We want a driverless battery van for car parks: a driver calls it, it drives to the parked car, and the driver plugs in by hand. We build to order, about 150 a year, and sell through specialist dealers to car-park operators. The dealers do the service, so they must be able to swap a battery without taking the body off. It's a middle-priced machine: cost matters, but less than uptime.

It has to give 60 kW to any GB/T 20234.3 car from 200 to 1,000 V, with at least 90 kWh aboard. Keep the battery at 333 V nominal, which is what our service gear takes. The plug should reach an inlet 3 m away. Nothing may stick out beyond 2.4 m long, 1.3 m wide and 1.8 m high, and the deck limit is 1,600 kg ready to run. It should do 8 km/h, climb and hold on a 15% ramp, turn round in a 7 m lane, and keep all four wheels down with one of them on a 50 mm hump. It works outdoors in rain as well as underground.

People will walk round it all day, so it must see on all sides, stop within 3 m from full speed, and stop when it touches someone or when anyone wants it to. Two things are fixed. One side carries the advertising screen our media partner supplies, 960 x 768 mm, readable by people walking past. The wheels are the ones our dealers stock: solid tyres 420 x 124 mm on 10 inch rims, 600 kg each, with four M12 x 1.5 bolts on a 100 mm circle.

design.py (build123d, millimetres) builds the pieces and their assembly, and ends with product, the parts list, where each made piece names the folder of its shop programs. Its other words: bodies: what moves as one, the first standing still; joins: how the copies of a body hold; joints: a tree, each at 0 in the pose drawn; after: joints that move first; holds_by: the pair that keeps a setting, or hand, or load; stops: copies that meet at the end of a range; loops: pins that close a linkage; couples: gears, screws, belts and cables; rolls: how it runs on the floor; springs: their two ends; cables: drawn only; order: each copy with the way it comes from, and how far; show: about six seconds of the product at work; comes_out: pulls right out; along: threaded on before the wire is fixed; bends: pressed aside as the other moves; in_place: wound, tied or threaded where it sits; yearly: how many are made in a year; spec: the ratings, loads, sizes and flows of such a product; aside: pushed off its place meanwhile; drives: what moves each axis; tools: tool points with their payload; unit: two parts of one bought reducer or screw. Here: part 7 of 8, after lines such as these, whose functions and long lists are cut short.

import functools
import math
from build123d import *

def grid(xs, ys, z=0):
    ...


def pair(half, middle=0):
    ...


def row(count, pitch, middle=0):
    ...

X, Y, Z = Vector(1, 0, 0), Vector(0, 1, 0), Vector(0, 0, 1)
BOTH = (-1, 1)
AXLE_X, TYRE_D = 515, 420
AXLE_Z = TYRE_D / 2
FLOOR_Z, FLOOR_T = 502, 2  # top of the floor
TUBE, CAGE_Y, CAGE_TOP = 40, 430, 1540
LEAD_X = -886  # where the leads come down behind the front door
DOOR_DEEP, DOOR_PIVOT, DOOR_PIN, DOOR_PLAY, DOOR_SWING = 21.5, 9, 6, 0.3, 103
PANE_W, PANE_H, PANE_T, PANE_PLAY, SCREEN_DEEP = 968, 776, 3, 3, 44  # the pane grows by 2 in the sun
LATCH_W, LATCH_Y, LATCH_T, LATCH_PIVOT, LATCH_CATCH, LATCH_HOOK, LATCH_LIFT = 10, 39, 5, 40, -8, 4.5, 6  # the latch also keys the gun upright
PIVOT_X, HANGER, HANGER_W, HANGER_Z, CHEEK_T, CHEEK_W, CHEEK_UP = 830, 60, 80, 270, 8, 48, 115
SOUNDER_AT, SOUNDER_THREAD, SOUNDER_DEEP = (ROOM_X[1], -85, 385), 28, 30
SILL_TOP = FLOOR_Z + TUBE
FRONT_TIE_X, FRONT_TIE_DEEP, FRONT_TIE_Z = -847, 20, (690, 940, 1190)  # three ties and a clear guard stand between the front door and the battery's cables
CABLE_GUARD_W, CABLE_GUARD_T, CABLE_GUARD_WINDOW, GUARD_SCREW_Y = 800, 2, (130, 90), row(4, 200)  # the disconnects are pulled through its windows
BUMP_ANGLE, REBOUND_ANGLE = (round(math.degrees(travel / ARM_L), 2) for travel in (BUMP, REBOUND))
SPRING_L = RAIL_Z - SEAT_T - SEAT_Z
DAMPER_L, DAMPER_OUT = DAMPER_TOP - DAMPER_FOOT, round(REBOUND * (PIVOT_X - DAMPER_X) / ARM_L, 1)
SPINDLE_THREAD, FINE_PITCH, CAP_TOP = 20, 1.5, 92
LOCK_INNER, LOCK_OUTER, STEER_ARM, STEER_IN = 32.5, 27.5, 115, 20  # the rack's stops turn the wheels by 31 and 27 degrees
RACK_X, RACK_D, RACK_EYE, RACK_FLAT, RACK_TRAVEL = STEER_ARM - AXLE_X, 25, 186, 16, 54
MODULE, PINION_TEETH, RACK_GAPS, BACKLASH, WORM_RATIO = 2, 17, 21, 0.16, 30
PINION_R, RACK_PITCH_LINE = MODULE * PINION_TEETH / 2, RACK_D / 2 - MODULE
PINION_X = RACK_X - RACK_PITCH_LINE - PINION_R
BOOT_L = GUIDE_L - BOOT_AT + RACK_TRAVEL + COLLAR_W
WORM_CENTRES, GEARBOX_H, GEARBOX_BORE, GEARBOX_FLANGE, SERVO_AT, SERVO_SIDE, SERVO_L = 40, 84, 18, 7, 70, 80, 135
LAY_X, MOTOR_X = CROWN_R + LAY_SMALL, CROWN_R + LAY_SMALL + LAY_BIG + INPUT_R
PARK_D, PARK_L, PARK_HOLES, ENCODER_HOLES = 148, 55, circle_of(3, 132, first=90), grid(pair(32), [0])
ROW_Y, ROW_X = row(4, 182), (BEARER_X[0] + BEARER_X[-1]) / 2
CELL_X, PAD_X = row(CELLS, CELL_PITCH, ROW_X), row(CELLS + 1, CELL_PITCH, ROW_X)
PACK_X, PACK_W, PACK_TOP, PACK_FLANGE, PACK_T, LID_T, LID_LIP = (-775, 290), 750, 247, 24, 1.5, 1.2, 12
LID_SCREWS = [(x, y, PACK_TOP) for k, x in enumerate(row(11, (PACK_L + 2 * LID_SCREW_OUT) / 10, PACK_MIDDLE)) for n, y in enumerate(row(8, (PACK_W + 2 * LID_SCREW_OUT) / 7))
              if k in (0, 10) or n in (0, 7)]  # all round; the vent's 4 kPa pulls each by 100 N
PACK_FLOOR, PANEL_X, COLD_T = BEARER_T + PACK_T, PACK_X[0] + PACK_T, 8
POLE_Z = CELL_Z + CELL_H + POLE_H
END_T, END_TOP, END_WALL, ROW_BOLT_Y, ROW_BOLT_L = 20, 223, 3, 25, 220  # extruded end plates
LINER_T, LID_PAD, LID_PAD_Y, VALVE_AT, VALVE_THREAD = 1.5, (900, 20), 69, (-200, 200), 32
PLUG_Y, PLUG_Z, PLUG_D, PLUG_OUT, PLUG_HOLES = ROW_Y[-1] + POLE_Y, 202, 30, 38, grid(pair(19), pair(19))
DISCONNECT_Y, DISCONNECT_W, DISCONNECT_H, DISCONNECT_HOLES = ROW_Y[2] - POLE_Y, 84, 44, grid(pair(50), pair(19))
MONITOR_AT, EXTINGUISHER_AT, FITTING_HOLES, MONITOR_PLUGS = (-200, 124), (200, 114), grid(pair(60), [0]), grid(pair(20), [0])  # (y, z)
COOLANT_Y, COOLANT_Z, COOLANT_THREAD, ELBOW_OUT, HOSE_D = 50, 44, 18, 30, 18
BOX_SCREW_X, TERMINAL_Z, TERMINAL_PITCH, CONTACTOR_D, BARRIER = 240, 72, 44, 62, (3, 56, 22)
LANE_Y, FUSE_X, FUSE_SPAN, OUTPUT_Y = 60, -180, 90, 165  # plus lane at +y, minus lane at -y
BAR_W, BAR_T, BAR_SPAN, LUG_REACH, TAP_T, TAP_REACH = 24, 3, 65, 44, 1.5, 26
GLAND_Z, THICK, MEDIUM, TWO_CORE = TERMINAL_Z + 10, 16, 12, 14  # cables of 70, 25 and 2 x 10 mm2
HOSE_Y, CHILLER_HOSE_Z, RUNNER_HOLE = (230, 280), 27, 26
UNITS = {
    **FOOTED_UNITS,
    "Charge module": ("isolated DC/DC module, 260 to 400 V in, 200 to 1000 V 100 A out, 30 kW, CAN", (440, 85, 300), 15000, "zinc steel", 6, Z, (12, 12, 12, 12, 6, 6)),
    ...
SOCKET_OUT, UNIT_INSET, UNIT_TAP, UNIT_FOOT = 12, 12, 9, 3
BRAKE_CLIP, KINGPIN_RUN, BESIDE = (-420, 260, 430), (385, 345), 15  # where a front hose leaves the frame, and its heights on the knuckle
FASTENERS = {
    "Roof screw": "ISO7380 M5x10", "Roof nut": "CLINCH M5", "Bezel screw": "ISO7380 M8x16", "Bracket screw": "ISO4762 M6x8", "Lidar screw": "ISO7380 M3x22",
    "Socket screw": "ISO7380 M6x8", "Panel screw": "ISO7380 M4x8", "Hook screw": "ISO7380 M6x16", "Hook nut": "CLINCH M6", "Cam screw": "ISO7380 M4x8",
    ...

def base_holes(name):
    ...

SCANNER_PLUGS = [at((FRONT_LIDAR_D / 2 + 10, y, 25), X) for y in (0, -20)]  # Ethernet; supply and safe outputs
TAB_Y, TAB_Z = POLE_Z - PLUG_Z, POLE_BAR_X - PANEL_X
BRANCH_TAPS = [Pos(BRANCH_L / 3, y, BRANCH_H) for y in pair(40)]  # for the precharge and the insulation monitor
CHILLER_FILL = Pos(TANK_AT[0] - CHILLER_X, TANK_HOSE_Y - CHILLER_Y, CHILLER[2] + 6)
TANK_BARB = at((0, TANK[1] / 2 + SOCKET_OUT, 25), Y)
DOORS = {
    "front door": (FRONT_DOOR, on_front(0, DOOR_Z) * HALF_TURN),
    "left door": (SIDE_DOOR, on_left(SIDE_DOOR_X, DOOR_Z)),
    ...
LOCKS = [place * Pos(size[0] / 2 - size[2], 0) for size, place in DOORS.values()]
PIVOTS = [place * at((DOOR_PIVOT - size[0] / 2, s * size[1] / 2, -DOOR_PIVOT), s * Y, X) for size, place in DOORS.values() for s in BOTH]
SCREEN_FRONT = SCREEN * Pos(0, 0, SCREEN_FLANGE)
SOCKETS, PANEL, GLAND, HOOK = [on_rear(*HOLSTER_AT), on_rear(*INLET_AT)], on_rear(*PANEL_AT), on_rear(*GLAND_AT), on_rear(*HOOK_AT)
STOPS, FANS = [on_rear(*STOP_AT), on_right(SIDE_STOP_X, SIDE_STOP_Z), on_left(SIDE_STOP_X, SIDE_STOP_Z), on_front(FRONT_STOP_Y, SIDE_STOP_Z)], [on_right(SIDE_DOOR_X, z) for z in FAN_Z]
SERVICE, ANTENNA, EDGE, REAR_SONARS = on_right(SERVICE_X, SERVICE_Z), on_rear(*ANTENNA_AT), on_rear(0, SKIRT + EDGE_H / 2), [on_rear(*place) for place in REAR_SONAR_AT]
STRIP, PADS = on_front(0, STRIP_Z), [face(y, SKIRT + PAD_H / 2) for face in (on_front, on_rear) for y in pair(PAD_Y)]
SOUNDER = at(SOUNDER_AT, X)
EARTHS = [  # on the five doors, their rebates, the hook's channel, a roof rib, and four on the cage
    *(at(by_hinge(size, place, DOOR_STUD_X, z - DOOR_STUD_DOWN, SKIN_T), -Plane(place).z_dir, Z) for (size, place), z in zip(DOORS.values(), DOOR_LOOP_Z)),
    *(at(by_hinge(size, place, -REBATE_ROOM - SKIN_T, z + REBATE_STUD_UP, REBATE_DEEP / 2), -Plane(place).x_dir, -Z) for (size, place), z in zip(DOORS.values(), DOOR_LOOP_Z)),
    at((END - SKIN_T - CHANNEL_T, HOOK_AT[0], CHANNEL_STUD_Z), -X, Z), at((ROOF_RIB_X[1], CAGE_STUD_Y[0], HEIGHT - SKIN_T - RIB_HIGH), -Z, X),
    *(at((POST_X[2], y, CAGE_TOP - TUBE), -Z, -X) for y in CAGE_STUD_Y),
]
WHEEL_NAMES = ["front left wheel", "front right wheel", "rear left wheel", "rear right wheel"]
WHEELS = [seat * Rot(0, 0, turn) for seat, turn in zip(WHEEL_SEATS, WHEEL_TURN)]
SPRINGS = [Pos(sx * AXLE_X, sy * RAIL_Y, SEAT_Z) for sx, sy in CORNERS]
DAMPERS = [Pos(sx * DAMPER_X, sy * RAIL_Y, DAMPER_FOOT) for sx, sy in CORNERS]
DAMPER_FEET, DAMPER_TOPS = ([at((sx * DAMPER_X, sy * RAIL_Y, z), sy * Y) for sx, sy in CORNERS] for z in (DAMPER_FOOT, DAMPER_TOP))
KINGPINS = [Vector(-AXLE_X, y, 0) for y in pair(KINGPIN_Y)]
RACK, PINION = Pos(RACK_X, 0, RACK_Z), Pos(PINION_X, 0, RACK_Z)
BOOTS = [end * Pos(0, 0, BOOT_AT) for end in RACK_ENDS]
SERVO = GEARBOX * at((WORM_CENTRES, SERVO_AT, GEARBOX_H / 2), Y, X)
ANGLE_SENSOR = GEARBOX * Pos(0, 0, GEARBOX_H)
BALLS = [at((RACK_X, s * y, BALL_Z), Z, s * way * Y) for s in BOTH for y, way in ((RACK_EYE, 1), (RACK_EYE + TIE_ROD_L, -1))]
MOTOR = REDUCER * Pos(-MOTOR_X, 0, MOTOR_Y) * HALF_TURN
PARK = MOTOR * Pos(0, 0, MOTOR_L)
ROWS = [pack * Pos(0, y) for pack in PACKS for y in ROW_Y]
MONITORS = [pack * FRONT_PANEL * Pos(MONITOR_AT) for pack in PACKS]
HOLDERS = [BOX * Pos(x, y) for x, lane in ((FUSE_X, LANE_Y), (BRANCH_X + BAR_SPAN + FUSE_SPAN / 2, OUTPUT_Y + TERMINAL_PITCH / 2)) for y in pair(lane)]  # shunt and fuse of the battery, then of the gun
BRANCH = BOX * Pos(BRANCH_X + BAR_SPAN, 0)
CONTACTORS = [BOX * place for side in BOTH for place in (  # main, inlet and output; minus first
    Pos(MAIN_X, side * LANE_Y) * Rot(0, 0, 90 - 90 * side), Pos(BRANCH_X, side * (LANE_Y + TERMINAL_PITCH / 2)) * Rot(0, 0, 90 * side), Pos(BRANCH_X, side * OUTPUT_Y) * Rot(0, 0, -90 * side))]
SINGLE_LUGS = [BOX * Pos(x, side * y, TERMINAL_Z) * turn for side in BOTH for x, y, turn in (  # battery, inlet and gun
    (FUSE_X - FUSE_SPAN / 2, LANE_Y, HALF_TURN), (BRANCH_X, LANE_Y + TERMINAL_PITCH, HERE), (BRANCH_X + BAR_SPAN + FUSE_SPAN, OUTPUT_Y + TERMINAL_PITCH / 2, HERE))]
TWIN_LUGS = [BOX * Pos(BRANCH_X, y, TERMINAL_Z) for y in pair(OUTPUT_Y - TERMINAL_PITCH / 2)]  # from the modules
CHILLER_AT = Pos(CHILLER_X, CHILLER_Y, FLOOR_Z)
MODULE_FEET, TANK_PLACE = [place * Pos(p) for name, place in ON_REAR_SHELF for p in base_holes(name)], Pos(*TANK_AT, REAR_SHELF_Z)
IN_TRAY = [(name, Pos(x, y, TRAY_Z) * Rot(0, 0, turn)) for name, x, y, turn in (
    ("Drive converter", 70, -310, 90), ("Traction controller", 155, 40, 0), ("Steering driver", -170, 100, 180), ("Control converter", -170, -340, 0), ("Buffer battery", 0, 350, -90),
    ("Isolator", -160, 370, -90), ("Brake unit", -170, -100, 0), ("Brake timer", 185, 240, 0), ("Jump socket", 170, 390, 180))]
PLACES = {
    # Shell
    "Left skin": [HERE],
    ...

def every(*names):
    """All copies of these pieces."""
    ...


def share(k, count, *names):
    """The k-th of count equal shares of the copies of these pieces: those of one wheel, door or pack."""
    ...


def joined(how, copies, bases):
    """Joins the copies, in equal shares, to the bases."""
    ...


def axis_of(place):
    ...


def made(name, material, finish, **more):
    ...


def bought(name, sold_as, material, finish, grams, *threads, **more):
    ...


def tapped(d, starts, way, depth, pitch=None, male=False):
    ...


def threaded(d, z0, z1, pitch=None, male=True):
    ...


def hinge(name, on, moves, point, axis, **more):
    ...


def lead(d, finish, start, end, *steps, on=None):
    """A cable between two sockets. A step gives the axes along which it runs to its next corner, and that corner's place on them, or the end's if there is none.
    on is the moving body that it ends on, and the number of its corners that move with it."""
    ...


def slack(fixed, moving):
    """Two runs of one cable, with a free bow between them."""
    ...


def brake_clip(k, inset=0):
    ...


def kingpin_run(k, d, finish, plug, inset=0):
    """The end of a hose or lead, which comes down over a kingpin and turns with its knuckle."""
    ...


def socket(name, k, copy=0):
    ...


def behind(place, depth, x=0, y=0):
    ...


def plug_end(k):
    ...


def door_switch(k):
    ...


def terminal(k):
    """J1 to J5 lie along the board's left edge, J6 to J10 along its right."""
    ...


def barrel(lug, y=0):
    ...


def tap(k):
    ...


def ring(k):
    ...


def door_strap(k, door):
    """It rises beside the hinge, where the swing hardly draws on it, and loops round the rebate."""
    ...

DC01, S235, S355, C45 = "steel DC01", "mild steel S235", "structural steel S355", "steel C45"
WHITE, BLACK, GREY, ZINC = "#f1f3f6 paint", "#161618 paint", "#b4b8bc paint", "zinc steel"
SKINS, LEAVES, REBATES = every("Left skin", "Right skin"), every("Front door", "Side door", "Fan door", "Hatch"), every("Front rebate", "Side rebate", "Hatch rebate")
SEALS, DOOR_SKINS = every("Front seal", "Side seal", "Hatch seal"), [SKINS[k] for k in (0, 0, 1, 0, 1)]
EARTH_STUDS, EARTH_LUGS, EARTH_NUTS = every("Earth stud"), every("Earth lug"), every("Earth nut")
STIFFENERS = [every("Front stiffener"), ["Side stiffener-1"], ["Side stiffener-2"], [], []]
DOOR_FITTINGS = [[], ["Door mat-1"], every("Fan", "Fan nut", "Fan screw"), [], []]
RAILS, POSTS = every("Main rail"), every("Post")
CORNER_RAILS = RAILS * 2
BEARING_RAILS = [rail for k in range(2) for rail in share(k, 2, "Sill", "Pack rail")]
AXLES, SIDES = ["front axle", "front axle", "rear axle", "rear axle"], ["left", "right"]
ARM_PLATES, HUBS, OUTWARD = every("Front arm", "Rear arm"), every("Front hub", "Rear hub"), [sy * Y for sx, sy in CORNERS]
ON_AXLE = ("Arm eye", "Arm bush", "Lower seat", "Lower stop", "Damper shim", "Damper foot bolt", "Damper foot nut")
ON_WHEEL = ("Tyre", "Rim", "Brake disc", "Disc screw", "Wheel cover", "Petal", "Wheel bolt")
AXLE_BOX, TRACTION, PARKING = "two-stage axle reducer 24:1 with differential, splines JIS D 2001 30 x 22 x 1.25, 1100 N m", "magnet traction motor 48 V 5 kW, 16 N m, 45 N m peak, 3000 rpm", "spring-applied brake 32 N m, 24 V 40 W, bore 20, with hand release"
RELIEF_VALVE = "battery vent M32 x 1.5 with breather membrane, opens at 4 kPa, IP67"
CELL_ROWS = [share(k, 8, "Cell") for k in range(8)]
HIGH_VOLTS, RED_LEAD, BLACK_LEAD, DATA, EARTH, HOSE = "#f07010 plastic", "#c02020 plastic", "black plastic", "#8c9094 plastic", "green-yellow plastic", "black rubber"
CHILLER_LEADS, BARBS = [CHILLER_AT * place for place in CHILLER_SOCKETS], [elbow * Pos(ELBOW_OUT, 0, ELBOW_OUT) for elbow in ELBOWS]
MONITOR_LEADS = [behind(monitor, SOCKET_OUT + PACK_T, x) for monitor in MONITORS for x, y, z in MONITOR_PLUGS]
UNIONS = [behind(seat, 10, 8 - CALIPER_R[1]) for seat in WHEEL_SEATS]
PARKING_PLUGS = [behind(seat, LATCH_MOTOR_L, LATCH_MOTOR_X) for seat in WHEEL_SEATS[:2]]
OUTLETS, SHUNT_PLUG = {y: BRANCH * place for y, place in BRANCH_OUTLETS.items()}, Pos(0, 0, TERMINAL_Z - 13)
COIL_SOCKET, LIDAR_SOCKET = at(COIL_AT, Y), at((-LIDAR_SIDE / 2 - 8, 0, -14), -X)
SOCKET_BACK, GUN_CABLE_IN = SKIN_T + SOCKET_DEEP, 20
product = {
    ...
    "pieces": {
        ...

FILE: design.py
        **bought("Parking brake", PARKING, S235, ZINC, 4700, *tapped(4, [(x, y, PARK_L) for x, y, z in ENCODER_HOLES], -Z, 9)), **bought("Parking disc", PARKING, "steel hub with linings", "dark grey paint", 400),
        **made("Pack tray", DC01, GREY), **made("Pack front", DC01, GREY), **made("Pack back", DC01, GREY), **made("Pack lid", DC01, GREY),
        **bought("Lid gasket", "self-adhesive silicone sponge strip 8 x 8, 3.7 m, ends bonded", "foam", "black rubber", 70), **made("Pack stud", C45, ZINC),
        **made("End bearer", S355, GREY), **made("Middle bearer", S355, GREY), **made("End plate", "aluminium 6063-T6", "aluminium"),
        **made("Cell link", "aluminium 1050-H14", "aluminium"), **made("Row link", "aluminium 1050-H14", "aluminium"), **made("Pole bar", "aluminium 1050-H14", "nickel"),
        **bought("Cell", "prismatic LiFePO4 cell 3.2 V 314 Ah, 72 x 174 x 207", "aluminium", "#2c6cc8 plastic", 5600),
        **made("Lid liner", "PC V0", "black plastic"), **bought("Lid pad", "self-adhesive firm silicone foam strip 20 x 24 x 900", "foam", "grey plastic", 105),
        **bought("Row pad", "self-adhesive cell compression pad 168 x 198 x 3, squeezed to 2", "foam", "grey plastic", 23), **bought("Pole disc", "conical spring washer 8.4 x 18 x 2, DIN 6796", "spring steel", ZINC, 3),
        **bought("Relief valve", RELIEF_VALVE, "aluminium", "aluminium", 50, threaded(VALVE_THREAD, -10, 0, FINE_PITCH)),
        **bought("Valve nut", RELIEF_VALVE, "aluminium", "aluminium", 7, threaded(VALVE_THREAD, 0, 5, FINE_PITCH, male=False)),
        **bought("Row bolt", "long socket screw for battery modules, M8 by 220, class 10.9, zinc flake", "alloy steel 10.9", ZINC, 94, threaded(8, -ROW_BOLT_L, 30 - ROW_BOLT_L)),
        **bought("Strap", "sleeved steel strap 19 x 0.8, welded to a loop", "stainless steel 304", "stainless steel", 275, flexible=True),
        **bought("Cold plate", "brazed cold plate 1060 x 734 x 8, two ports M18 x 1.5, 3 bar", "aluminium", "aluminium", 7500, *tapped(COOLANT_THREAD, grid([PANEL_X], pair(COOLANT_Y), COOLANT_Z), X, 16, 1.5)),
        **bought("Elbow", "swivel hose elbow M18 x 1.5, for a hose of 12", "stainless steel 304", "stainless steel", 90, threaded(COOLANT_THREAD, -14, 0, 1.5)),
        **bought("Pack plug", "latching right-angle plug for a storage connector 1500 V 250 A, 70 mm2, keyed", "PA6", "orange plastic", 110),
        **bought("Pack socket", "storage connector socket 1500 V 250 A with brass inserts, keyed", "PA6", "orange plastic", 150, *tapped(5, PLUG_HOLES, Z, 9), *tapped(8, [(0, TAB_Y, TAB_Z)], -Y, 14)),
        **bought("Disconnect", "manual service disconnect with fuse and brass inserts, 500 V 400 A", "PA6", "orange plastic", 650, *tapped(5, DISCONNECT_HOLES, Z, 9), *tapped(8, [(x, TAB_Y, TAB_Z) for x in pair(DISCONNECT_Y)], -Y, 14)),
        **bought("Cell monitor", "cell monitor and balancer for 52 cells and 16 thermistors, CAN, 24 V 3 W, with brass inserts", "ABS", "black plastic", 280, *tapped(5, FITTING_HOLES, Z, 9)),
        **bought("Extinguisher", "aerosol extinguisher 100 g with thermal trigger and signal contact", "stainless steel 304", "#c0281e paint", 480, *tapped(5, FITTING_HOLES, Z, 9)),
        **made("Top shelf", DC01, GREY), **made("Box wall", DC01, GREY), **made("Box lid", DC01, "#e87818 paint"), **made("Copper bar", "copper", "tin"),
        **made("Slot guard", "rubber EPDM", "black rubber"), **made("Front gland", "rubber EPDM", "black rubber"), **made("Rear gland", "rubber EPDM", "black rubber"), **made("Vehicle board", "FR4", "green plastic"),
        **{name: {"bought": sold_as, "material": "PA6", "finish": finish, "grams": grams, "threads": tapped(8, grid(pair(span / 2), [0], TERMINAL_Z), -Z, 14)}
           for name, sold_as, finish, grams, span in (("Contactor", "sealed DC contactor 1000 V 300 A with terminal barrier and mirror contact, coil 24 V 4 W", "black plastic", 520, TERMINAL_PITCH),
                                                      ("Main fuse", "fuse 500 V DC 315 A in its holder", "white plastic", 480, FUSE_SPAN), ("Output fuse", "fast fuse 1000 V DC 250 A, 50 kA, in its holder", "white plastic", 480, FUSE_SPAN),
                                                      ("Shunt", "shunt 300 A 75 mV in its holder", "brass", 420, FUSE_SPAN))},
        **{name: {"bought": sold_as, "material": "PA6" if "plastic" in finish else "aluminium", "finish": finish, "grams": grams,
                  **({} if name not in dict(IN_TRAY) else {"threads": tapped(screw, base_holes(name), Z, UNIT_TAP + screw / 2)})}
           for name, (sold_as, size, grams, finish, screw, way, leads) in UNITS.items()},
        **bought("Cable lug", "crimp lug M8 for 70 mm2", "copper", "tin", 35), **bought("Twin lug", "twin crimp lug M8 for 2 x 25 mm2", "copper", "tin", 35),
        **bought("Tap lug", "insulated crimp ring lug M8 for 2.5 mm2", "copper", "tin", 4),

        **bought("Branch fuses", "covered two-pole fuse distributor 500 V DC with brass inserts, outlets 2 x 125 A, 50 A, 16 A, 6 A and 1 A", "PA6", "grey plastic", 1500, *tapped(8, grid([0], pair(LANE_Y), TERMINAL_Z + BAR_T), -Z, 14)),
        **bought("Chiller", "battery chiller with pump and fan, 3 kW of cooling, 250 to 400 V DC 1.3 kW, CAN", "aluminium", "#d0d4d8 paint", 26000),
        **bought("Tank", "translucent coolant header tank 0.8 l with a vented cap", "PP", "#e8e8e0 plastic", 160), **made("Floor gland", "rubber EPDM", "black rubber"),
        **{name: {"bought": size, "finish": ZINC} for name, size in FASTENERS.items()},
    },
    "bodies": {
        "frame": [],
        **{door: [LEAVES[k], *STIFFENERS[k], *DOOR_FITTINGS[k], *share(k, 5, "Lock barrel", "Lock nut"), *share(k, len(EARTHS), "Earth stud", "Earth lug", "Earth nut")] for k, door in enumerate(DOORS)},
        **{f"{door} lock": share(k, 5, "Lock plug", "Lock cam", "Cam washer", "Cam screw") for k, door in enumerate(DOORS)},
        "gun": ["Gun-1"], "gun latch": ["Gun latch-1"],
        "front axle": share(0, 2, *ON_AXLE) + every("Front arm", "Front beam", "Beam sleeve", "Kingpin boss", "Kingpin bush", "Thrust bearing", "Kingpin shim", "Thrust washer", "Kingpin seal", "Grease nipple",
                                                    "Rack housing", "Gear cap", "Rack guide", "Rack bush", "Gear bolt", "Low bearing outer", "High bearing outer",
                                                    "Steering gearbox", "Gearbox screw", "Servo", "Servo screw", "Angle sensor", "Sensor screw"),
        "rear axle": share(1, 2, *ON_AXLE) + every("Caliper", "Rear arm", "Axle tube", "Axle flange", "Axle end", "Axle bolt", "Axle dowel", "Bearing cap", "Cap screw", "Rear bearing outer", "Rear caliper bolt",
                                                              "Reducer", "Traction motor", "Motor screw", "Parking brake", "Park screw", "Motor encoder", "Encoder screw"),
        **{f"damper {k + 1}": share(k, 4, "Damper tube") for k in range(4)}, **{f"damper rod {k + 1}": share(k, 4, "Damper rod") for k in range(4)},
        **{f"{side} knuckle": share(k, 2, "Parking caliper") + share(2 * k + 1, 4, "Rod ball", "Ball bolt", "Ball nut")
           + share(k, 2, "Upright", "Knuckle ear", "Steering arm", "Spindle", "Kingpin", "Kingpin nut", "Thrust race", "Inner cone", "Outer cone", "Tab washer", "Spindle nut", "Split pin", "Front caliper bolt") for k, side in enumerate(SIDES)},
        **{f"{side} tie rod": share(k, 2, "Tie rod", "Rod end", "Jam nut") for k, side in enumerate(SIDES)},
        "rack": every("Rack", "Rack collar", "Collar pin", "Rack boot") + [copy for k in (0, 2) for copy in share(k, 4, "Rod ball", "Ball bolt", "Ball nut")],
        "pinion": every("Pinion", "Pinion key", "Worm wheel", "Low bearing inner", "High bearing inner", "Sensor magnet"),
        "steering rotor": every("Worm", "Servo rotor"),
        **{WHEEL_NAMES[k]: share(k, 4, *ON_WHEEL) + share(k, 2, "Front hub", "Hub seal", "Hub cap", "Inner cup", "Outer cup") for k in range(2)},
        **{WHEEL_NAMES[k + 2]: share(k + 2, 4, *ON_WHEEL) + share(k, 2, "Rear hub", "Half shaft", "Hub key", "Hub nut", "Rear bearing inner", "Side gear") for k in range(2)},
        "crown wheel": ["Crown wheel-1"], "lay gear": ["Lay gear-1"], "traction rotor": every("Input pinion", "Traction rotor", "Parking disc", "Encoder magnet"),
    },
    "joins": [
        # Shell, roof, doors and brackets: TIG seams ground flush, ribs and stiffeners spot welded
        [*SKINS, "weld"],
        *joined("weld", every("Arch lip"), SKINS), *joined("weld", every("Floor lug"), SKINS), *joined("weld", every("Top lug"), SKINS),
        *joined("weld", every("Bay lip", "Camera cup"), SKINS[:1]), *[[SKINS[0], nut, "weld"] for nut in every("Bezel nut")], *joined("weld", REBATES, DOOR_SKINS), *joined("weld", every("Hinge nut"), REBATES),
        ["Front ledge-1", SKINS[0], "weld"], *joined("weld", every("Rear ledge", "Hook channel", "Gland channel", "Switch bracket"), SKINS[1:]), *joined("weld", every("Skin rib"), ["Service panel-1"]), *joined("weld", every("Lug nut"), every("Floor lug")),
        *joined("weld", every("Side ledge"), SKINS), *joined("weld", every("Left ledge", "Right ledge"), SKINS), *joined("weld", every("Hatch ledge"), REBATES[3:]),
        *joined("weld", EARTH_STUDS, [*LEAVES, *REBATES, "Hook channel-1", "Roof rib-2", *["Top tie-3"] * 4]),
        *joined("weld", every("Roof rim", "Roof rib"), ["Roof plate-1"]),
        *joined("weld", every("Front stiffener"), ["Front door-1"]), *joined("weld", every("Side stiffener"), LEAVES[1:3]),
        *joined("weld", every("Bracket wall"), every("Bracket top")), *joined("weld", every("Bracket foot"), every("Bracket top")), *joined("weld", every("Bracket bottom"), every("Bracket wall")),
        *joined("press", every("Roof nut"), SKINS), *joined("press", every("Hook nut"), ["Hook channel-1"]),
        *joined("press", every("Service nut"), SKINS[1:]), *joined("press", every("Fan nut"), ["Fan door-1"]), *joined("press", every("Grille nut"), [SKINS[1], SKINS[1], "Service panel-1"]),
        ["Door mat-1", "Side door-1", "glue"], ["Safety edge-1", SKINS[1], "glue"], ["Roof seal-1", "Roof rim-1", "glue"], ["Inlet cap-1", "Inlet-1", "press"],
        ["Screen pane-1", "Bezel-1", "glue"],  # with elastic sealant; the beads of it under the bezel and the fittings of the skin are not drawn
        *joined("glue", SEALS, REBATES), *joined("glue", every("Front strip", "Corner trim"), SKINS[:1]), *joined("glue", every("Corner pad"), SKINS),
        # Ladder frame and cage: MIG welded in jigs
        *[[member, rail, "weld"] for member in every("Cross member") for rail in RAILS], *joined("weld", every("Cross member"), ["Floor-1"]),
        *joined("weld", every("Hanger"), CORNER_RAILS), *joined("weld", every("Hanger cheek"), every("Hanger")),
        *[join for name in ("Hanger gusset", "Rail cap") for bases in (every("Hanger"), CORNER_RAILS) for join in joined("weld", every(name), bases)],
        *joined("weld", every("Hanger gusset"), every("Cross member")[::3]), *joined("weld", every("Outrigger"), [f"Cross member-{k}" for k in (4, 1, 1, 4)]),
        *joined("weld", every("Damper lug"), CORNER_RAILS), *joined("weld", every("Upper seat"), CORNER_RAILS),
        *joined("weld", every("Wheel housing"), ["Floor-1"]), ["Sensor room-1", "Cross member-1", "weld"], ["Sensor floor-1", "Sensor room-1", "weld"],
        *joined("press", every("Bay nut"), every("Sensor room", "Sensor floor")),
        *joined("weld", every("Sill sleeve"), every("Sill")), *joined("weld", POSTS, every("Sill")), *joined("weld", POSTS, every("Top rail")),
        *[[tie, rail, "weld"] for tie in every("Top tie") for rail in every("Top rail")],
        *[[tie, post, "weld"] for tie in every("Front tie") for post in POSTS[::3]],
        *[[rail, post, "weld"] for k in range(2) for rail in share(k, 2, "Pack rail") for post in share(k, 2, "Post")[:2]],
        *[[rail, post, "weld"] for k in range(2) for rail in share(k, 2, "Rear rail") for post in share(k, 2, "Post")[1:]],
        *joined("weld", every("Rear rail"), ["Rear shelf-1"]), *joined("weld", POSTS[1::3], ["Bulkhead-1"]),
        *[[runner, rail, "weld"] for k in range(2) for runner in share(k, 2, "Runner") for rail in (every("Sill"), every("Pack rail")[::2])[k]],
        *joined("weld", every("Duct"), ["Rear shelf-1"]), ["Duct-2", "Duct-1", "weld"], *joined("weld", every("Duct inlet", "Duct outlet"), ["Duct-1"]), *joined("weld", every("Duct inlet", "Duct outlet"), ["Duct-2"]), *joined("press", every("Module nut", "Tank nut"), ["Rear shelf-1"]),
        *joined("crimp", every("Frame nut M8"), RAILS), *joined("crimp", every("Frame nut M10"), every("Cross member")),  # the setting tool upsets a rivet nut behind the wall; its bulge is not drawn
        *joined("crimp", every("Cage nut M8"), every("Top rail")), *joined("crimp", every("Cage nut M10"), BEARING_RAILS), *joined("crimp", every("Guard nut"), every("Front tie") * len(GUARD_SCREW_Y)),
        # Axles and knuckles: MIG welded in jigs; kingpin bores and rear bearing seats are cut afterwards
        *joined("weld", every("Front arm", "Beam sleeve", "Kingpin boss"), ["Front beam-1"]), *joined("weld", every("Rear arm"), every("Axle tube")),
        *joined("weld", ARM_PLATES, every("Arm eye")), *joined("weld", ARM_PLATES, every("Lower seat")),
        *joined("weld", every("Axle flange"), every("Axle tube")), *joined("weld", every("Axle end"), every("Axle tube")),
        *[join for name in ("Knuckle ear", "Steering arm", "Spindle") for join in joined("weld", every(name), every("Upright"))],
        *joined("press", every("Arm bush"), every("Arm eye")), *joined("press", every("Kingpin bush"), every("Kingpin boss")),
        *joined("press", every("Rack guide"), ["Rack housing-1"]), *joined("press", every("Rack bush"), every("Rack guide")), *joined("press", every("Rack boot"), every("Rack collar")),
        *[join for name in ("Inner cup", "Outer cup", "Hub seal", "Hub cap") for join in joined("press", every(name), every("Front hub"))],
        *joined("press", every("Low bearing outer", "High bearing outer", "Gear cap"), ["Rack housing-1"]), *joined("press", every("Low bearing inner", "High bearing inner"), ["Pinion-1"]),
        *joined("press", every("Axle dowel"), ["Reducer-1"]), *joined("press", every("Collar pin"), ["Rack-1"]), *joined("press", every("Collar pin"), every("Rack collar")), ["Sensor magnet-1", "Pinion-1", "glue"], ["Encoder magnet-1", "Traction rotor-1", "glue"],
        *joined("snap", every("Wheel cover"), every("Rim")), *joined("glue", every("Petal"), every("Wheel cover")),
        # Packs: the tray is MIG welded, the cells are bedded in thermal glue, and their links laser welded.
        # The insulating film round and between the cells, and the sealant under the fittings, are not drawn
        *[join for name in ("End bearer", "Middle bearer", "Pack front", "Pack back") for join in joined("weld", every(name), every("Pack tray"))],
        *[[nut, share(k, 2, "Pack front" if x < PACK_X[0] else "Pack back" if x > PACK_X[1] else "Pack tray")[0], "press"] for k in range(2) for nut, (x, y, z) in zip(share(k, 2, "Lid nut"), LID_SCREWS)],
        *joined("glue", every("Lid gasket"), every("Pack lid")), *joined("glue", every("Cell"), every("Cold plate")),
        *joined("press", every("Pack plug"), every("Pack socket")),  # a plug is pushed onto its sealed contact; its latch is not drawn
        *joined("glue", every("Lid liner"), every("Pack lid")), *joined("glue", every("Lid pad"), every("Lid liner")), *[join for k, cells in enumerate(CELL_ROWS) for join in joined("glue", share(k, 8, "Row pad"), cells[::2])],
        *[[strap, plate, "tie"] for k in range(8) for strap in share(k, 8, "Strap") for plate in share(k, 8, "End plate")],
        *[[link, cell, "weld"] for k, cells in enumerate(CELL_ROWS) for n, link in enumerate(share(k, 8, "Cell link")) for cell in cells[n:n + 2]],
        *[[link, cells[-1], "weld"] for k, link in enumerate(every("Row link")) for cells in CELL_ROWS[2 * k:2 * k + 2]],
        *[[bar, cells[0], "weld"] for bar, cells in zip(every("Pole bar"), CELL_ROWS)],
        *joined("weld", every("Box wall"), ["Top shelf-1"]), *joined("press", every("Box nut"), every("Box wall")), *joined("glue", every("Front gland", "Rear gland"), every("Box wall")),
        *joined("press", every("Standoff", "Shelf nut M4", "Shelf nut M5"), ["Top shelf-1"]), *joined("press", every("Chiller nut"), ["Floor-1"]),
        *joined("glue", every("Floor gland", "Floor seal"), ["Floor-1"]), *joined("glue", every("Slot guard"), ["Bulkhead-1"]), *joined("press", every("Wall nut"), ["Bulkhead-1"]),
    ],
    "joints": [
        *[hinge(f"{door} lock", door, f"{door} lock", LOCKS[k].position, axis_of(LOCKS[k]), range=[0, 90], holds_by="hand") for k, door in enumerate(DOORS)],
        *[hinge(door, "frame", door, PIVOTS[2 * k].position, axis_of(PIVOTS[2 * k]), range=[0, DOOR_SWING], after={f"{door} lock": 90}, holds_by="hand") for k, door in enumerate(DOORS)],
        {"name": "gun", "type": "slide", "on": "frame", "moves": "gun", "at": SOCKETS[0].position, "axis": X, "range": [0, 250], "comes_out": True, "after": {"gun latch": LATCH_LIFT}, "holds_by": ["Gun latch-1", "Holster-1"]},
        hinge("gun latch", "gun", "gun latch", (SOCKETS[0] * Pos(0, LATCH_Y + LATCH_T / 2, LATCH_PIVOT)).position, Y, range=[0, LATCH_LIFT], holds_by="hand"),
        *[hinge(f"{end} suspension", "frame", f"{end} axle", (sx * PIVOT_X, 0, AXLE_Z), sx * Y, range=[-REBOUND_ANGLE, BUMP_ANGLE]) for sx, end in zip(BOTH, ("front", "rear"))],
        *[hinge(f"damper {k + 1}", AXLES[k], f"damper {k + 1}", DAMPERS[k].position, Y, range=[-5, 5]) for k in range(4)],
        *[{"name": f"damper rod {k + 1}", "type": "slide", "on": f"damper {k + 1}", "moves": f"damper rod {k + 1}", "at": DAMPERS[k].position, "axis": Z, "range": [-14, DAMPER_OUT]} for k in range(4)],
        {"name": "steering", "type": "slide", "on": "front axle", "moves": "rack", "at": RACK.position, "axis": Y, "range": [-RACK_TRAVEL, RACK_TRAVEL]},
        hinge("pinion", "front axle", "pinion", PINION.position, Z),
        hinge("steering rotor", "front axle", "steering rotor", SERVO.position, Y),
        *[hinge(f"{side} kingpin", "front axle", f"{side} knuckle", KINGPINS[k] + Z * AXLE_Z, Z, range=span)
          for k, (side, span) in enumerate(zip(SIDES, ([-LOCK_OUTER, LOCK_INNER], [-LOCK_INNER, LOCK_OUTER])))],
        *[hinge(f"{side} tie rod", "rack", f"{side} tie rod", BALLS[2 * k].position, Z, range=[-20, 20]) for k, side in enumerate(SIDES)],
        *[hinge(name, on, name, wheel.position, -Y) for name, on, wheel in zip(WHEEL_NAMES, ("left knuckle", "right knuckle", "rear axle", "rear axle"), WHEELS)],
        *[hinge(name, "rear axle", name, (AXLE_X - x, 0, AXLE_Z), -Y) for name, x in (("crown wheel", 0), ("lay gear", LAY_X), ("traction rotor", MOTOR_X))],
    ],
    "stops": [
        *[{"joint": door, "at": DOOR_SWING, "between": [LEAVES[k], DOOR_SKINS[k]]} for k, door in enumerate(DOORS)],
        *[{"joint": f"{end} suspension", "at": BUMP_ANGLE, "between": share(2 * k, 4, "Lower stop", "Upper stop")} for k, end in enumerate(("front", "rear"))],
        *[{"joint": f"{end} suspension", "at": -REBOUND_ANGLE, "between": share(2 * k, 4, "Damper rod", "Damper tube")} for k, end in enumerate(("front", "rear"))],
        *[{"joint": "steering", "at": -s * RACK_TRAVEL, "between": [collar, guide]} for s, collar, guide in zip(BOTH, every("Rack collar"), every("Rack guide"))],
    ],
    "loops": [
        *[{"between": ["frame", f"damper rod {k + 1}"], "at": DAMPER_TOPS[k].position, "axis": Y} for k in range(4)],
        *[{"between": [f"{side} tie rod", f"{side} knuckle"], "at": BALLS[2 * k + 1].position, "axis": Z} for k, side in enumerate(SIDES)],
    ],
    "couples": [
        {"follows": "pinion", "drive": "steering", "ratio": math.degrees(1 / PINION_R), "between": ["Pinion-1", "Rack-1"]},
        {"follows": "steering rotor", "drive": "pinion", "ratio": WORM_RATIO, "between": ["Worm-1", "Worm wheel-1"], "unit": True},
        # The differential lets the rear wheels differ in a bend; here they follow as on a straight
        *[{"follows": wheel, "drive": "crown wheel", "ratio": 1, "between": [gear, "Crown wheel-1"], "unit": True} for wheel, gear in zip(WHEEL_NAMES[2:], every("Side gear"))],
        {"follows": "lay gear", "drive": "crown wheel", "ratio": -4.9, "between": ["Lay gear-1", "Crown wheel-1"], "unit": True},
        {"follows": "traction rotor", "drive": "lay gear", "ratio": -4.9, "between": ["Input pinion-1", "Lay gear-1"], "unit": True},
    ],
    "springs": [
        *[{"copy": spring, "from": [AXLES[k], SPRINGS[k].position], "to": ["frame", SPRINGS[k].position + Z * SPRING_L]} for k, spring in enumerate(every("Front spring", "Rear spring"))],
        # The boots stretch and fold with the rack
        *[{"copy": boot, "from": ["front axle", end.position], "to": ["rack", (end * Pos(0, 0, BOOT_L)).position]} for boot, end in zip(every("Rack boot"), BOOTS)],
    ],
    "drives": [
        # 2.4 N m x 30 x 0.62 on a pinion of radius 17 gives 2.6 kN on the rack; full lock at a standstill asks 2.3. The driver holds it to the gearbox's peak, and to 30 degrees a second
        {"joint": "steering", "by": ["Servo-1", "Servo rotor-1"], "rated": 2600, "peak": 4000, "speed": 60},
        # 16 N m x 24 x 0.92, shared by the differential; 125 rpm is 10 km/h
        {"joint": "crown wheel", "by": ["Traction motor-1", "Traction rotor-1"], "rated": 350, "peak": 990, "speed": 750, "brake": True},
    ],
    # Rails
    #   333 V, 190 A (230 when empty)  two packs in series, each with its fused disconnect; 70 mm2 to the 315 A fuse, shunt, precharge and main contactors, and copper bars to the branch fuses
    #   333 V, 2 x 95 A (110 when empty)  branch fuses of 125 A to the two modules on 25 mm2; the DC inlet joins the bus through its two contactors, on 70 mm2
    #   333 V, 45 A and 4 A  branch fuses of 50 A to the drive converter (10 mm2) and of 16 A to the chiller; 6 A to the precharge and 1 A to the insulation monitor
    #   200 to 1000 V, 200 A  modules, output contactors, 250 A fuse in the plus and shunt in the minus, gun on 70 mm2
    #   48 V, 125 A, 310 A for 30 s  drive converter to the traction controller (50 mm2), steering driver (4 mm2) and control converter
    #   24 V, 40 A  control converter and buffer battery to the brake unit and, through the isolator, to the fuse block, and from there to board, computer, screen, gun supply and safety controller
    #     The standby converter, fused and ahead of the main contactors, floats the buffer at 26 V with 200 W while they are open; computer and controls ask 150 W, for the screen's relay then drops.
    #     Once the packs are empty it cuts out, and the jump socket behind the right hatch closes the inlet's contactors. All three brakes have a hand release for towing
    #   12 V, 10 A  gun supply, through its two relays, to the gun's A+ and A-
    #   Earth  the 333 V and the output float; the insulation monitor taps the bus, and both poles before and after the output contactors, and meters the output by its shunt
    #     Doors, shell, roof, gun and inlet have leads of their own to the cage; packs, shelves, tray and frame bond through masked bolt seats
    # Drivers and inputs
    #   traction motor, encoder, parking brake: traction controller, three phases of 50 mm2 and two leads; the brake closes without power, 1.5 s later by its timer
    #   steering servo, its encoder, angle sensor: steering driver, three leads.  Four calipers and the two front parking drives: brake unit, four hoses and two leads
    #   three lidars, two cameras, router, screen player: computer, Ethernet with power.  Antenna: router.  Front sonar: board J5
    #   cell monitors with the disconnects' interlocks and the extinguishers' contacts, battery shunt: battery master
    #   gun and inlet signals, gun supply, insulation monitor, modules, chiller, touch panel: charge controller
    #   contactors: each coil has a switch of its own, and its mirror contact is read back. The charge controller switches the minus ones of inlet and output, the board all others
    #   board: J1 supply, J2 computer, J3 battery master and charge controller, J4 chassis CAN, J6 four contactors and the precharge, J7 their supply, J8 and J9 lamps, J10 both fans
    #   four stop buttons in a chain (both contacts, as two channels), holster switch, rear edge with its two pads, lower rear sonars: safety controller
    #   front scanner, front strip with its two pads, upper rear sonars, six door switches, smoke detector, sounder: safety inputs. Each chain of edges ends in 8.2 kohm
    #     A button, an open door or smoke cuts the coils' supply on J7. These, an empty holster, any edge, the scanner's field, or the sonars in reverse open the stop line, which runs on to three units:
    #     both drives lose their torque, and the brake unit applies all four calipers from the buffer battery at 0.25 g and latches the front ones; the spring brake closes once the robot stands
    #     The sounder warns before it starts, while it reverses, and of smoke
    "cables": [
        # Coolant
        lead(HOSE_D, HOSE, CHILLER_LEADS[0], BARBS[1], ("x", 300), ("xz", 260, SILL_TOP - TUBE / 2), "x", ("yz", 105, BARBS[1].position.Z)),
        lead(HOSE_D, HOSE, BARBS[0], BARBS[2], ("y", -110), ("xy", -816, -280), "z", ("xy", BARBS[2].position.X, -110)),
        lead(HOSE_D, HOSE, BARBS[3], CHILLER_LEADS[1], ("y", 110), ("xy", -816, HOSE_Y[1]), ("z", SILL_TOP - TUBE / 2), ("x", 260), ("xz", 300, FLOOR_Z + CHILLER_HOSE_Z)),
        lead(12, HOSE, TANK_PLACE * TANK_BARB, CHILLER_AT * CHILLER_FILL, "y"),
        # Battery
        *[lead(5, DATA, MONITORS[k // 4] * Pos(row(4, 30)[k % 4], 0, 32), place * Pos(CELL_X[-1], 0, POLE_Z), ("x", -725), ("yz", ROW_Y[k % 4], place.position.Z + 194), "z") for k, place in enumerate(ROWS)],
        *[lead(3, DATA, disconnect * Pos(0, -26, 5), monitor * Pos(70, 0, 5), "z") for disconnect, monitor in zip(PLACES["Disconnect"], MONITORS)],
        *[lead(3, DATA, extinguisher * Pos(-70, 0, 5), monitor * Pos(70, EXTINGUISHER_AT[1] - MONITOR_AT[1], 5)) for extinguisher, monitor in zip(PLACES["Extinguisher"], MONITORS)],
        lead(16, HIGH_VOLTS, plug_end(0), barrel(SINGLE_LUGS[0]), ("z", 810), ("yz", -385, 890), ("z", 1115), "y", "z"),
        lead(16, HIGH_VOLTS, plug_end(1), plug_end(2), ("z", FRONT_TIE_Z[1]), "y"),
        lead(16, HIGH_VOLTS, plug_end(3), barrel(SINGLE_LUGS[3]), "y", "z"),
        lead(6, DATA, socket("Battery master", 3), MONITOR_LEADS[2], "y", ("z", 1210), ("x", -807), "z"),
        lead(6, DATA, MONITOR_LEADS[3], MONITOR_LEADS[1], ("x", -807), ("z", 935), ("xz", -790, 905), ("z", 860), ("xz", -807, 825), "z"),
        lead(5, DATA, socket("Battery master", 1), HOLDERS[0] * SHUNT_PLUG, ("y", -220), ("z", 1224), ("x", -710), ("y", 55), "x", "y"),
        # Modules, inlet, gun, drive converter and chiller
        lead(12, HIGH_VOLTS, OUTLETS[-71], socket("Charge module", 1), "x", ("z", 1310), "y"),
        lead(12, HIGH_VOLTS, OUTLETS[-49], socket("Charge module", 1, 1), ("x", 390), ("z", 1330), "y", "x"),
        lead(12, HIGH_VOLTS, OUTLETS[49], socket("Charge module", 3), ("x", 620), "y", "x"),
        lead(12, HIGH_VOLTS, OUTLETS[71], socket("Charge module", 3, 1), "x", ("z", 1310), "y"),
        lead(12, HIGH_VOLTS, barrel(TWIN_LUGS[0], -8), socket("Charge module", 0), ("x", 390), ("z", 1310), "y", "x"),
        lead(12, HIGH_VOLTS, barrel(TWIN_LUGS[0], 8), socket("Charge module", 0, 1), ("x", 590), ("z", 1120), "y", ("z", 1200), "x"),
        lead(12, HIGH_VOLTS, barrel(TWIN_LUGS[1], -8), socket("Charge module", 2), ("x", 460), ("z", 1120), "y", ("z", 1200), "x"),
        lead(12, HIGH_VOLTS, barrel(TWIN_LUGS[1], 8), socket("Charge module", 2, 1), ("x", 900), "y", "x"),
        lead(16, HIGH_VOLTS, barrel(SINGLE_LUGS[1]), behind(SOCKETS[1], SOCKET_BACK, -17), ("x", 520), ("xz", 610, 1310), ("x", 690), "y"),
        lead(16, HIGH_VOLTS, barrel(SINGLE_LUGS[4]), behind(SOCKETS[1], SOCKET_BACK, 17), ("x", 600), ("xy", 640, 307), ("x", 710), ("xz", 800, 1310)),
        lead(16, HIGH_VOLTS, barrel(SINGLE_LUGS[2]), behind(GLAND, GUN_CABLE_IN, -9), ("x", 710), "y", ("x", 820), ("xz", 860, 1250)),
        lead(16, HIGH_VOLTS, barrel(SINGLE_LUGS[5]), behind(GLAND, GUN_CABLE_IN, 9), ("x", 730), ("xz", 770, 1250), ("x", 840), "y"),
        lead(TWO_CORE, HIGH_VOLTS, OUTLETS[-19], socket("Drive converter", 0), ("x", 400), ("z", 550), ("y", -180), ("z", 450), "x", ("z", 380), ("yz", -210, 350)),
        lead(10, HIGH_VOLTS, OUTLETS[19], CHILLER_LEADS[2], ("x", 380), "z", "y"),
        # Precharge, meter and insulation monitor, and coils
        lead(4, HIGH_VOLTS, tap(4), socket("Precharge", 0), ("y", 280), "x", ("z", 1250), "y"),
        lead(4, HIGH_VOLTS, socket("Precharge", 1), BRANCH * BRANCH_TAPS[0], ("z", 1260), ("x", -420), "y", "x"),
        lead(5, HIGH_VOLTS, socket("Insulation monitor", 1), BRANCH * BRANCH_TAPS[1], ("z", 1260), "x", "y"),
        lead(4, HIGH_VOLTS, tap(0), socket("Insulation monitor", 2), "x", ("z", 1250), "y"),
        lead(4, HIGH_VOLTS, tap(1), socket("Insulation monitor", 3), ("x", -370), ("y", 390), "x", "y"),
        lead(4, HIGH_VOLTS, tap(2), socket("Insulation monitor", 4), "x", ("z", 1250), "y"),
        lead(4, HIGH_VOLTS, tap(3), socket("Insulation monitor", 5), ("x", -360), ("y", 400), "x", "y"),
        lead(5, DATA, socket("Insulation monitor", 6), HOLDERS[2] * SHUNT_PLUG, ("z", 1260), "y", "x"),
        lead(6, DATA, socket("Charge controller", 5), socket("Insulation monitor", 0), ("y", -210), ("z", 1210), ("y", -90), ("x", -680), ("y", 240), ("yz", 260, 1224), ("y", 295), "x", "y"),
        lead(8, BLACK_LEAD, terminal(6), socket("Coil block", 0), ("y", -10), ("x", -30), ("y", -80), ("z", 1224), ("x", -690), ("y", -5), ("x", -620), ("xy", -600, 0), "x"),
        lead(6, BLACK_LEAD, socket("Charge controller", 7), socket("Coil block", 1), ("y", -210), ("z", 1224), ("y", -90), ("x", -700), ("y", 25), ("x", -630), ("z", 1150), ("y", -50), "x", ("z", 1200), "y"),
        lead(4, BLACK_LEAD, socket("Coil block", 2), CONTACTORS[0] * COIL_SOCKET, ("z", 1210), ("y", 30), "z", "x"),
        lead(4, BLACK_LEAD, socket("Coil block", 3), CONTACTORS[1] * COIL_SOCKET, ("z", 1190), ("y", 50), ("x", -280), ("xz", -270, 1182), ("x", -250), "y"),
        lead(4, BLACK_LEAD, socket("Coil block", 4), CONTACTORS[2] * COIL_SOCKET, ("z", 1210), ("x", -470), ("xy", -440, 26), ("x", -420), "z"),
        lead(4, BLACK_LEAD, socket("Coil block", 5), CONTACTORS[3] * COIL_SOCKET, ("z", 1210), ("x", -610), "z", ("y", 290), "x"),
        lead(4, BLACK_LEAD, socket("Coil block", 6), CONTACTORS[4] * COIL_SOCKET, ("z", 1190), ("y", 90), ("x", -460), "y", ("x", -370), ("xz", -360, 1182)),
        lead(4, BLACK_LEAD, socket("Coil block", 7), CONTACTORS[5] * COIL_SOCKET, ("z", 1190), ("y", -30), ("x", -130), "y", ("x", -250), ("xz", -260, 1182)),
        lead(4, BLACK_LEAD, socket("Coil block", 8), socket("Precharge", 2), ("z", 1210), ("y", 320), ("xy", -610, 340), "y"),
        # Standby converter
        lead(4, HIGH_VOLTS, tap(5), socket("Standby converter", 0), ("y", 70), ("z", 1250), "y", "x"),
        lead(4, HIGH_VOLTS, tap(6), socket("Standby converter", 1), ("y", 175), ("z", 1250), ("y", 40), ("xy", -396, 20), "y"),
        lead(6, RED_LEAD, socket("Standby converter", 2), socket("Buffer battery", 1), ("z", 1260), ("xy", -200, 55), ("x", -170), ("xz", -120, 1224), ("x", 412), ("z", 435), "x", ("z", 345), "y"),
        # Charging signals and the gun's 12 V
        lead(8, BLACK_LEAD, socket("Battery master", 2), socket("Charge controller", 0), ("y", -190), ("x", 200), ("xz", 220, 1167), "x"),
        lead(6, DATA, socket("Charge controller", 1), behind(GLAND, GUN_CABLE_IN, -5, 13), ("y", -200), ("z", 1310), ("x", 870), "z", "y"),
        lead(6, DATA, socket("Charge controller", 2), behind(SOCKETS[1], SOCKET_BACK, 0, 24), ("y", -200), ("z", 1320), ("x", 350), ("y", 200), ("yz", 220, 1334), ("y", 250), ("x", 760), ("xy", 800, 290)),
        lead(6, DATA, socket("Charge controller", 3), socket("Charge module", 4), ("y", -210), ("z", 1300), ("x", 350), "y", "x"),
        lead(6, DATA, socket("Charge module", 5), socket("Charge module", 4, 1), ("z", 1180), ("x", 650), ("xy", 690, 55), "x"),
        lead(6, DATA, socket("Charge module", 5, 1), CHILLER_LEADS[3], ("z", 1190), ("x", 360), "z", "y"),
        lead(6, DATA, socket("Charge controller", 4), behind(PANEL, 36), ("y", -210), ("z", 1310), ("x", 350), "z", "y"),
        lead(5, DATA, socket("Charge controller", 6), socket("Gun supply", 1), ("y", -210), ("z", 1240), ("y", 210), "x", "z"),
        lead(8, RED_LEAD, socket("Gun supply", 2), behind(GLAND, GUN_CABLE_IN, 5, 13), ("y", 210), ("z", 1220), ("x", 350), ("xz", 400, 1263), ("x", 870), "y"),
        # Earth
        *[door_strap(k, door) for k, door in enumerate(DOORS)],
        lead(6, EARTH, ring(12), ring(11), ("x", 600), "z"),
        lead(6, EARTH, ring(13), ring(10), ("x", 770), ("z", 1305), "y", "x"),
        lead(8, EARTH, ring(14), behind(GLAND, GUN_CABLE_IN, 0, -12), ("x", 780), "z", ("x", 840), ("xy", 870, 130)),
        lead(8, EARTH, ring(15), behind(SOCKETS[1], SOCKET_BACK, 0, -24), ("x", 780), "y", "z"),
        # 48 V and 24 V
        lead(13, BLACK_LEAD, socket("Drive converter", 3), socket("Traction controller", 0), ("z", 370), "y", "x"),
        lead(13, RED_LEAD, socket("Drive converter", 4), socket("Traction controller", 1), ("z", 370), "y", "x"),
        lead(8, RED_LEAD, socket("Drive converter", 2), socket("Steering driver", 3), ("z", 360), "x", "y"),
        lead(10, RED_LEAD, socket("Drive converter", 1), socket("Control converter", 0), ("z", 360), "y", "x"),
        lead(12, RED_LEAD, socket("Control converter", 1), socket("Buffer battery", 0), ("z", 490), ("y", 186), ("xy", -72, 204), "y"),
        lead(12, RED_LEAD, socket("Buffer battery", 2), socket("Isolator", 0), ("z", 490), ("x", -77), ("xy", -103, 335), "x"),
        lead(12, RED_LEAD, socket("Isolator", 1), socket("Fuse block", 0), ("z", 370), ("y", 160), ("z", 450), ("x", 400), ("z", 550), ("y", 260), ("z", 1220), ("x", -10), ("z", 1310), ("x", -640), ("xy", -660, 267.5), "x"),
        lead(8, RED_LEAD, socket("Buffer battery", 3), socket("Brake unit", 4), ("z", 360), ("y", 190), "x", "y"),
        lead(12, RED_LEAD, socket("Jump socket", 0), socket("Buffer battery", 4), ("z", 370), "xy"),
        lead(8, RED_LEAD, socket("Fuse block", 1), terminal(1), ("z", 1250), ("x", -670), ("y", -90), "x", ("y", -170), "z"),
        lead(8, RED_LEAD, socket("Fuse block", 2), socket("Computer", 8), ("z", 1240), ("x", -670), ("y", -70), "x", "z"),
        lead(8, RED_LEAD, socket("Fuse block", 3), socket("Screen relay", 1), ("z", 1260), ("x", -780), "y", "x"),

        lead(8, RED_LEAD, socket("Screen relay", 0), behind(SCREEN_FRONT, SCREEN_DEEP - 6, 96, 290), ("z", 1260), ("x", -670), ("y", -90), ("x", -240), ("xz", -210, 1281), "x"),
        lead(8, RED_LEAD, socket("Fuse block", 4), socket("Gun supply", 0), ("z", 1230), ("y", 430), "z", ("x", 40), ("y", 250), "x"),
        lead(6, RED_LEAD, socket("Fuse block", 5), socket("Safety controller", 0), ("z", 1220), ("x", -680), ("z", 1170), ("y", -90), "x", ("y", -30), ("yz", -10, 1164.5)),
        # Motors and brakes; each hangs in a loop from the frame to its axle
        *[lead(13, BLACK_LEAD, socket("Traction controller", 6 + k), MOTOR * Pos(0, 104, z), ("z", 430), ("xy",), on=("rear axle", 1)) for k, z in enumerate(row(3, 27, 145))],
        lead(6, DATA, socket("Traction controller", 4), PARK * Pos(0, 30, PARK_L + 12), ("z", 410), ("x", 312), ("z", 335), "y", "x", on=("rear axle", 3)),
        lead(6, BLACK_LEAD, socket("Traction controller", 5), socket("Brake timer", 1), ("z", 295), ("x", 155), "y", "x"),
        lead(6, BLACK_LEAD, socket("Brake timer", 0), PARK * Pos(0, PARK_D / 2, PARK_L / 2), ("z", 340), ("y", 177), ("z", 400), ("x", 300), ("z", 320), "y", "x", on=("rear axle", 3)),
        *[lead(d, BLACK_LEAD, socket("Steering driver", k), SERVO * Pos(SERVO_SIDE / 2 + 12, 0, SERVO_L - z), ("z", 420), ("xy", -303, SERVO_AT + SERVO_L - z), "z", on=("front axle", 1)) for k, d, z in ((0, 9, 20), (1, 6, 50))],
        lead(5, DATA, socket("Steering driver", 2), ANGLE_SENSOR * Pos(0, 30, 12), ("z", 420), ("xy", PINION_X, 55), "z", on=("front axle", 1)),
        lead(8, HOSE, socket("Brake unit", 2), UNIONS[2], ("z", 470), ("x", 200), ("y", -260), ("z", 410), ("x", 276), ("xy", 294, -255), "x", ("y", -330), "z", on=("rear axle", 1)),
        lead(8, HOSE, socket("Brake unit", 3), UNIONS[3], ("z", 470), ("x", 200), ("y", 260), ("z", 410), ("x", 276), ("xy", 294, 255), "x", ("y", 330), "z", on=("rear axle", 1)),
        # The front hoses and parking leads bow over to the kingpins and come down along them, where steering only twists them
        slack(lead(8, HOSE, socket("Brake unit", 0), brake_clip(0), ("z", 370), "y", "z"), kingpin_run(0, 8, HOSE, UNIONS[0])),
        slack(lead(8, HOSE, socket("Brake unit", 1), brake_clip(1), ("z", 470), "y", ("x", -190), ("xz", -230, 430)), kingpin_run(1, 8, HOSE, UNIONS[1])),
        slack(lead(5, BLACK_LEAD, socket("Brake unit", 7), brake_clip(0, BESIDE), ("z", 340), ("x", -100), "y", "z"), kingpin_run(0, 5, BLACK_LEAD, PARKING_PLUGS[0], BESIDE)),
        slack(lead(5, BLACK_LEAD, socket("Brake unit", 8), brake_clip(1, BESIDE), ("z", 350), "y", ("x", -240), "z"), kingpin_run(1, 5, BLACK_LEAD, PARKING_PLUGS[1], BESIDE)),
        # Chassis CAN
        lead(6, DATA, terminal(4), socket("Traction controller", 2), ("y", -180), ("x", 300), ("y", 10), ("z", 1220), ("x", 370), ("z", terminal(4).position.Z), ("yz", 40, 1120), ("z", 550), ("xz", 400, 520), ("z", 440), "x", "y"),
        lead(6, DATA, socket("Traction controller", 3), socket("Steering driver", 4), ("z", 300), ("x", -110), "y", "x"),
        lead(6, DATA, socket("Steering driver", 5), socket("Brake unit", 5), ("z", 350), "y", "x"),
        # Stop circuit
        lead(6, BLACK_LEAD, socket("Safety controller", 1), behind(STOPS[1], 47, 0, -5), ("y", 60), ("z", 1210), ("y", 430), "x", "z"),
        lead(6, BLACK_LEAD, behind(STOPS[1], 47, 0, 5), behind(STOPS[0], 47, 0, 5), ("y", 400), ("z", 1550), ("x", 810), "y", "z"),
        lead(6, BLACK_LEAD, behind(STOPS[2], 47, 0, 5), behind(STOPS[0], 47, 0, -5), ("y", -400), ("z", 1550), ("x", 790), "y", "z"),
        lead(6, BLACK_LEAD, behind(STOPS[2], 47, 0, -5), behind(STOPS[3], 47, 0, -5), "y"),
        lead(5, BLACK_LEAD, socket("Safety controller", 2), behind(SOCKETS[0], SOCKET_BACK), ("y", 60), ("z", 1220), ("x", 360), "z", "y"),
        lead(5, BLACK_LEAD, socket("Safety controller", 3), behind(EDGE, 10, -2.5), ("y", 60), ("z", 1210), ("x", 330), ("y", -10), ("z", 530), ("x", 400), ("y", -80), ("z", 450), ("x", 890), "z", "y"),
        lead(4, BLACK_LEAD, behind(EDGE, 10, 2.5), behind(PADS[3], 10, -2.5), ("x", 900), "yz"),
        lead(4, BLACK_LEAD, behind(PADS[3], 10, 2.5), behind(PADS[2], 10), ("x", 883), "y"),
        lead(5, BLACK_LEAD, socket("Safety controller", 4), behind(REAR_SONARS[0], 22, 0, 3), ("y", 60), ("z", 1200), ("x", 330), ("z", 540), ("x", 400), ("y", -120), ("z", 450), ("y", -170), ("x", 880), "z", "y"),
        lead(5, BLACK_LEAD, behind(REAR_SONARS[0], 22, 0, -3), behind(REAR_SONARS[1], 22), ("x", 880), ("y", 80), ("yz", 90, 330), "y"),
        lead(6, BLACK_LEAD, socket("Safety controller", 5), terminal(7), ("y", 50), "x", ("y", 0), ("yz", -20, terminal(7).position.Z)),
        lead(6, BLACK_LEAD, socket("Safety controller", 6), socket("Traction controller", 9), ("y", 0), ("z", 1220), ("x", 370), ("z", 550), ("xz", 400, 520), ("z", 450), "x", "y"),
        lead(6, BLACK_LEAD, socket("Traction controller", 10), socket("Steering driver", 6), ("z", 310), ("x", 100), "y", "x"),
        lead(6, BLACK_LEAD, socket("Steering driver", 7), socket("Brake unit", 6), ("z", 340), "y", "x"),
        # Safety inputs: smoke, the upper rear sonars, doors, front edges, scanner and sounder
        lead(6, BLACK_LEAD, socket("Safety controller", 7), socket("Safety inputs", 5), ("y", 64), ("x", 265), ("y", -50), ("z", 1300), ("x", 220), "y", "z"),
        lead(4, BLACK_LEAD, socket("Safety inputs", 0), socket("Smoke detector", 0), ("x", 272), "y"),
        lead(4, BLACK_LEAD, socket("Safety inputs", 1), behind(REAR_SONARS[2], 22, 0, -3), ("x", 262), ("y", -270), ("z", 1310), ("x", 800), "z", "y"),
        lead(4, BLACK_LEAD, behind(REAR_SONARS[2], 22, 0, 3), behind(REAR_SONARS[3], 22), ("x", 840), "yz"),
        lead(4, BLACK_LEAD, socket("Safety inputs", 2), door_switch(1), ("x", 252), ("y", -385), ("z", 1310), ("x", 790), "z", ("y", -453), "x"),
        lead(4, BLACK_LEAD, socket("Safety inputs", 3), door_switch(3), ("x", 242), ("y", -300), ("z", 1310), ("x", 412), ("z", 620), ("y", -160), ("z", 440), ("x", -100), ("z", 480), ("y", -445), "x", "z"),
        lead(4, BLACK_LEAD, socket("Safety inputs", 4), door_switch(4), ("x", 232), ("y", -285), ("z", 1310), ("x", 412), ("z", 640), ("y", -145), ("z", 440), ("x", 150), ("y", -110), ("z", 485), ("y", 440), "x", "z"),
        lead(4, BLACK_LEAD, socket("Safety inputs", 6), behind(PADS[0], 10, 2.5), ("x", 190), ("y", -205), ("x", LEAD_X), "z", "y"),
        lead(4, BLACK_LEAD, behind(PADS[0], 10, -2.5), behind(STRIP, 10, 2.5), ("x", -900), ("y", -250), "z", "y"),
        lead(4, BLACK_LEAD, behind(STRIP, 10, -2.5), behind(PADS[1], 10), ("x", -900), ("y", 300), "z", "y"),
        lead(6, BLACK_LEAD, socket("Safety inputs", 7), PLACES["Front lidar"][0] * SCANNER_PLUGS[1], ("x", 170), ("y", -110), ("x", LEAD_X), ("z", 440), ("x", -709), "y", "z"),
        lead(4, BLACK_LEAD, socket("Safety inputs", 8), behind(SOUNDER, SOUNDER_DEEP), ("x", 150), "y", ("x", LEAD_X), ("z", 430), ("x", -750), "z"),
        lead(4, BLACK_LEAD, socket("Safety inputs", 9), door_switch(0), ("x", 230), "y", ("x", -872), "z"),
        lead(4, BLACK_LEAD, socket("Safety inputs", 10), door_switch(5), ("x", 250), ("y", 440), "x", "z"),
        lead(4, BLACK_LEAD, socket("Safety inputs", 11), door_switch(2), ("x", 270), ("y", 462), "x", ("y", 435), "z"),
        # Controls, sensors, lamps and fans
        lead(6, DATA, terminal(2), socket("Computer", 0), ("y", -170), ("x", -440), ("y", -120), "x", ("y", -170), ("yz", -200, 1182)),
        lead(6, DATA, terminal(3), socket("Battery master", 0), ("y", -170), ("z", 1210), ("y", -220), "x", "z"),
        lead(6, DATA, socket("Computer", 1), socket("Router", 0), ("y", -180), ("x", -460), ("xz", -430, 1159.5), "x"),
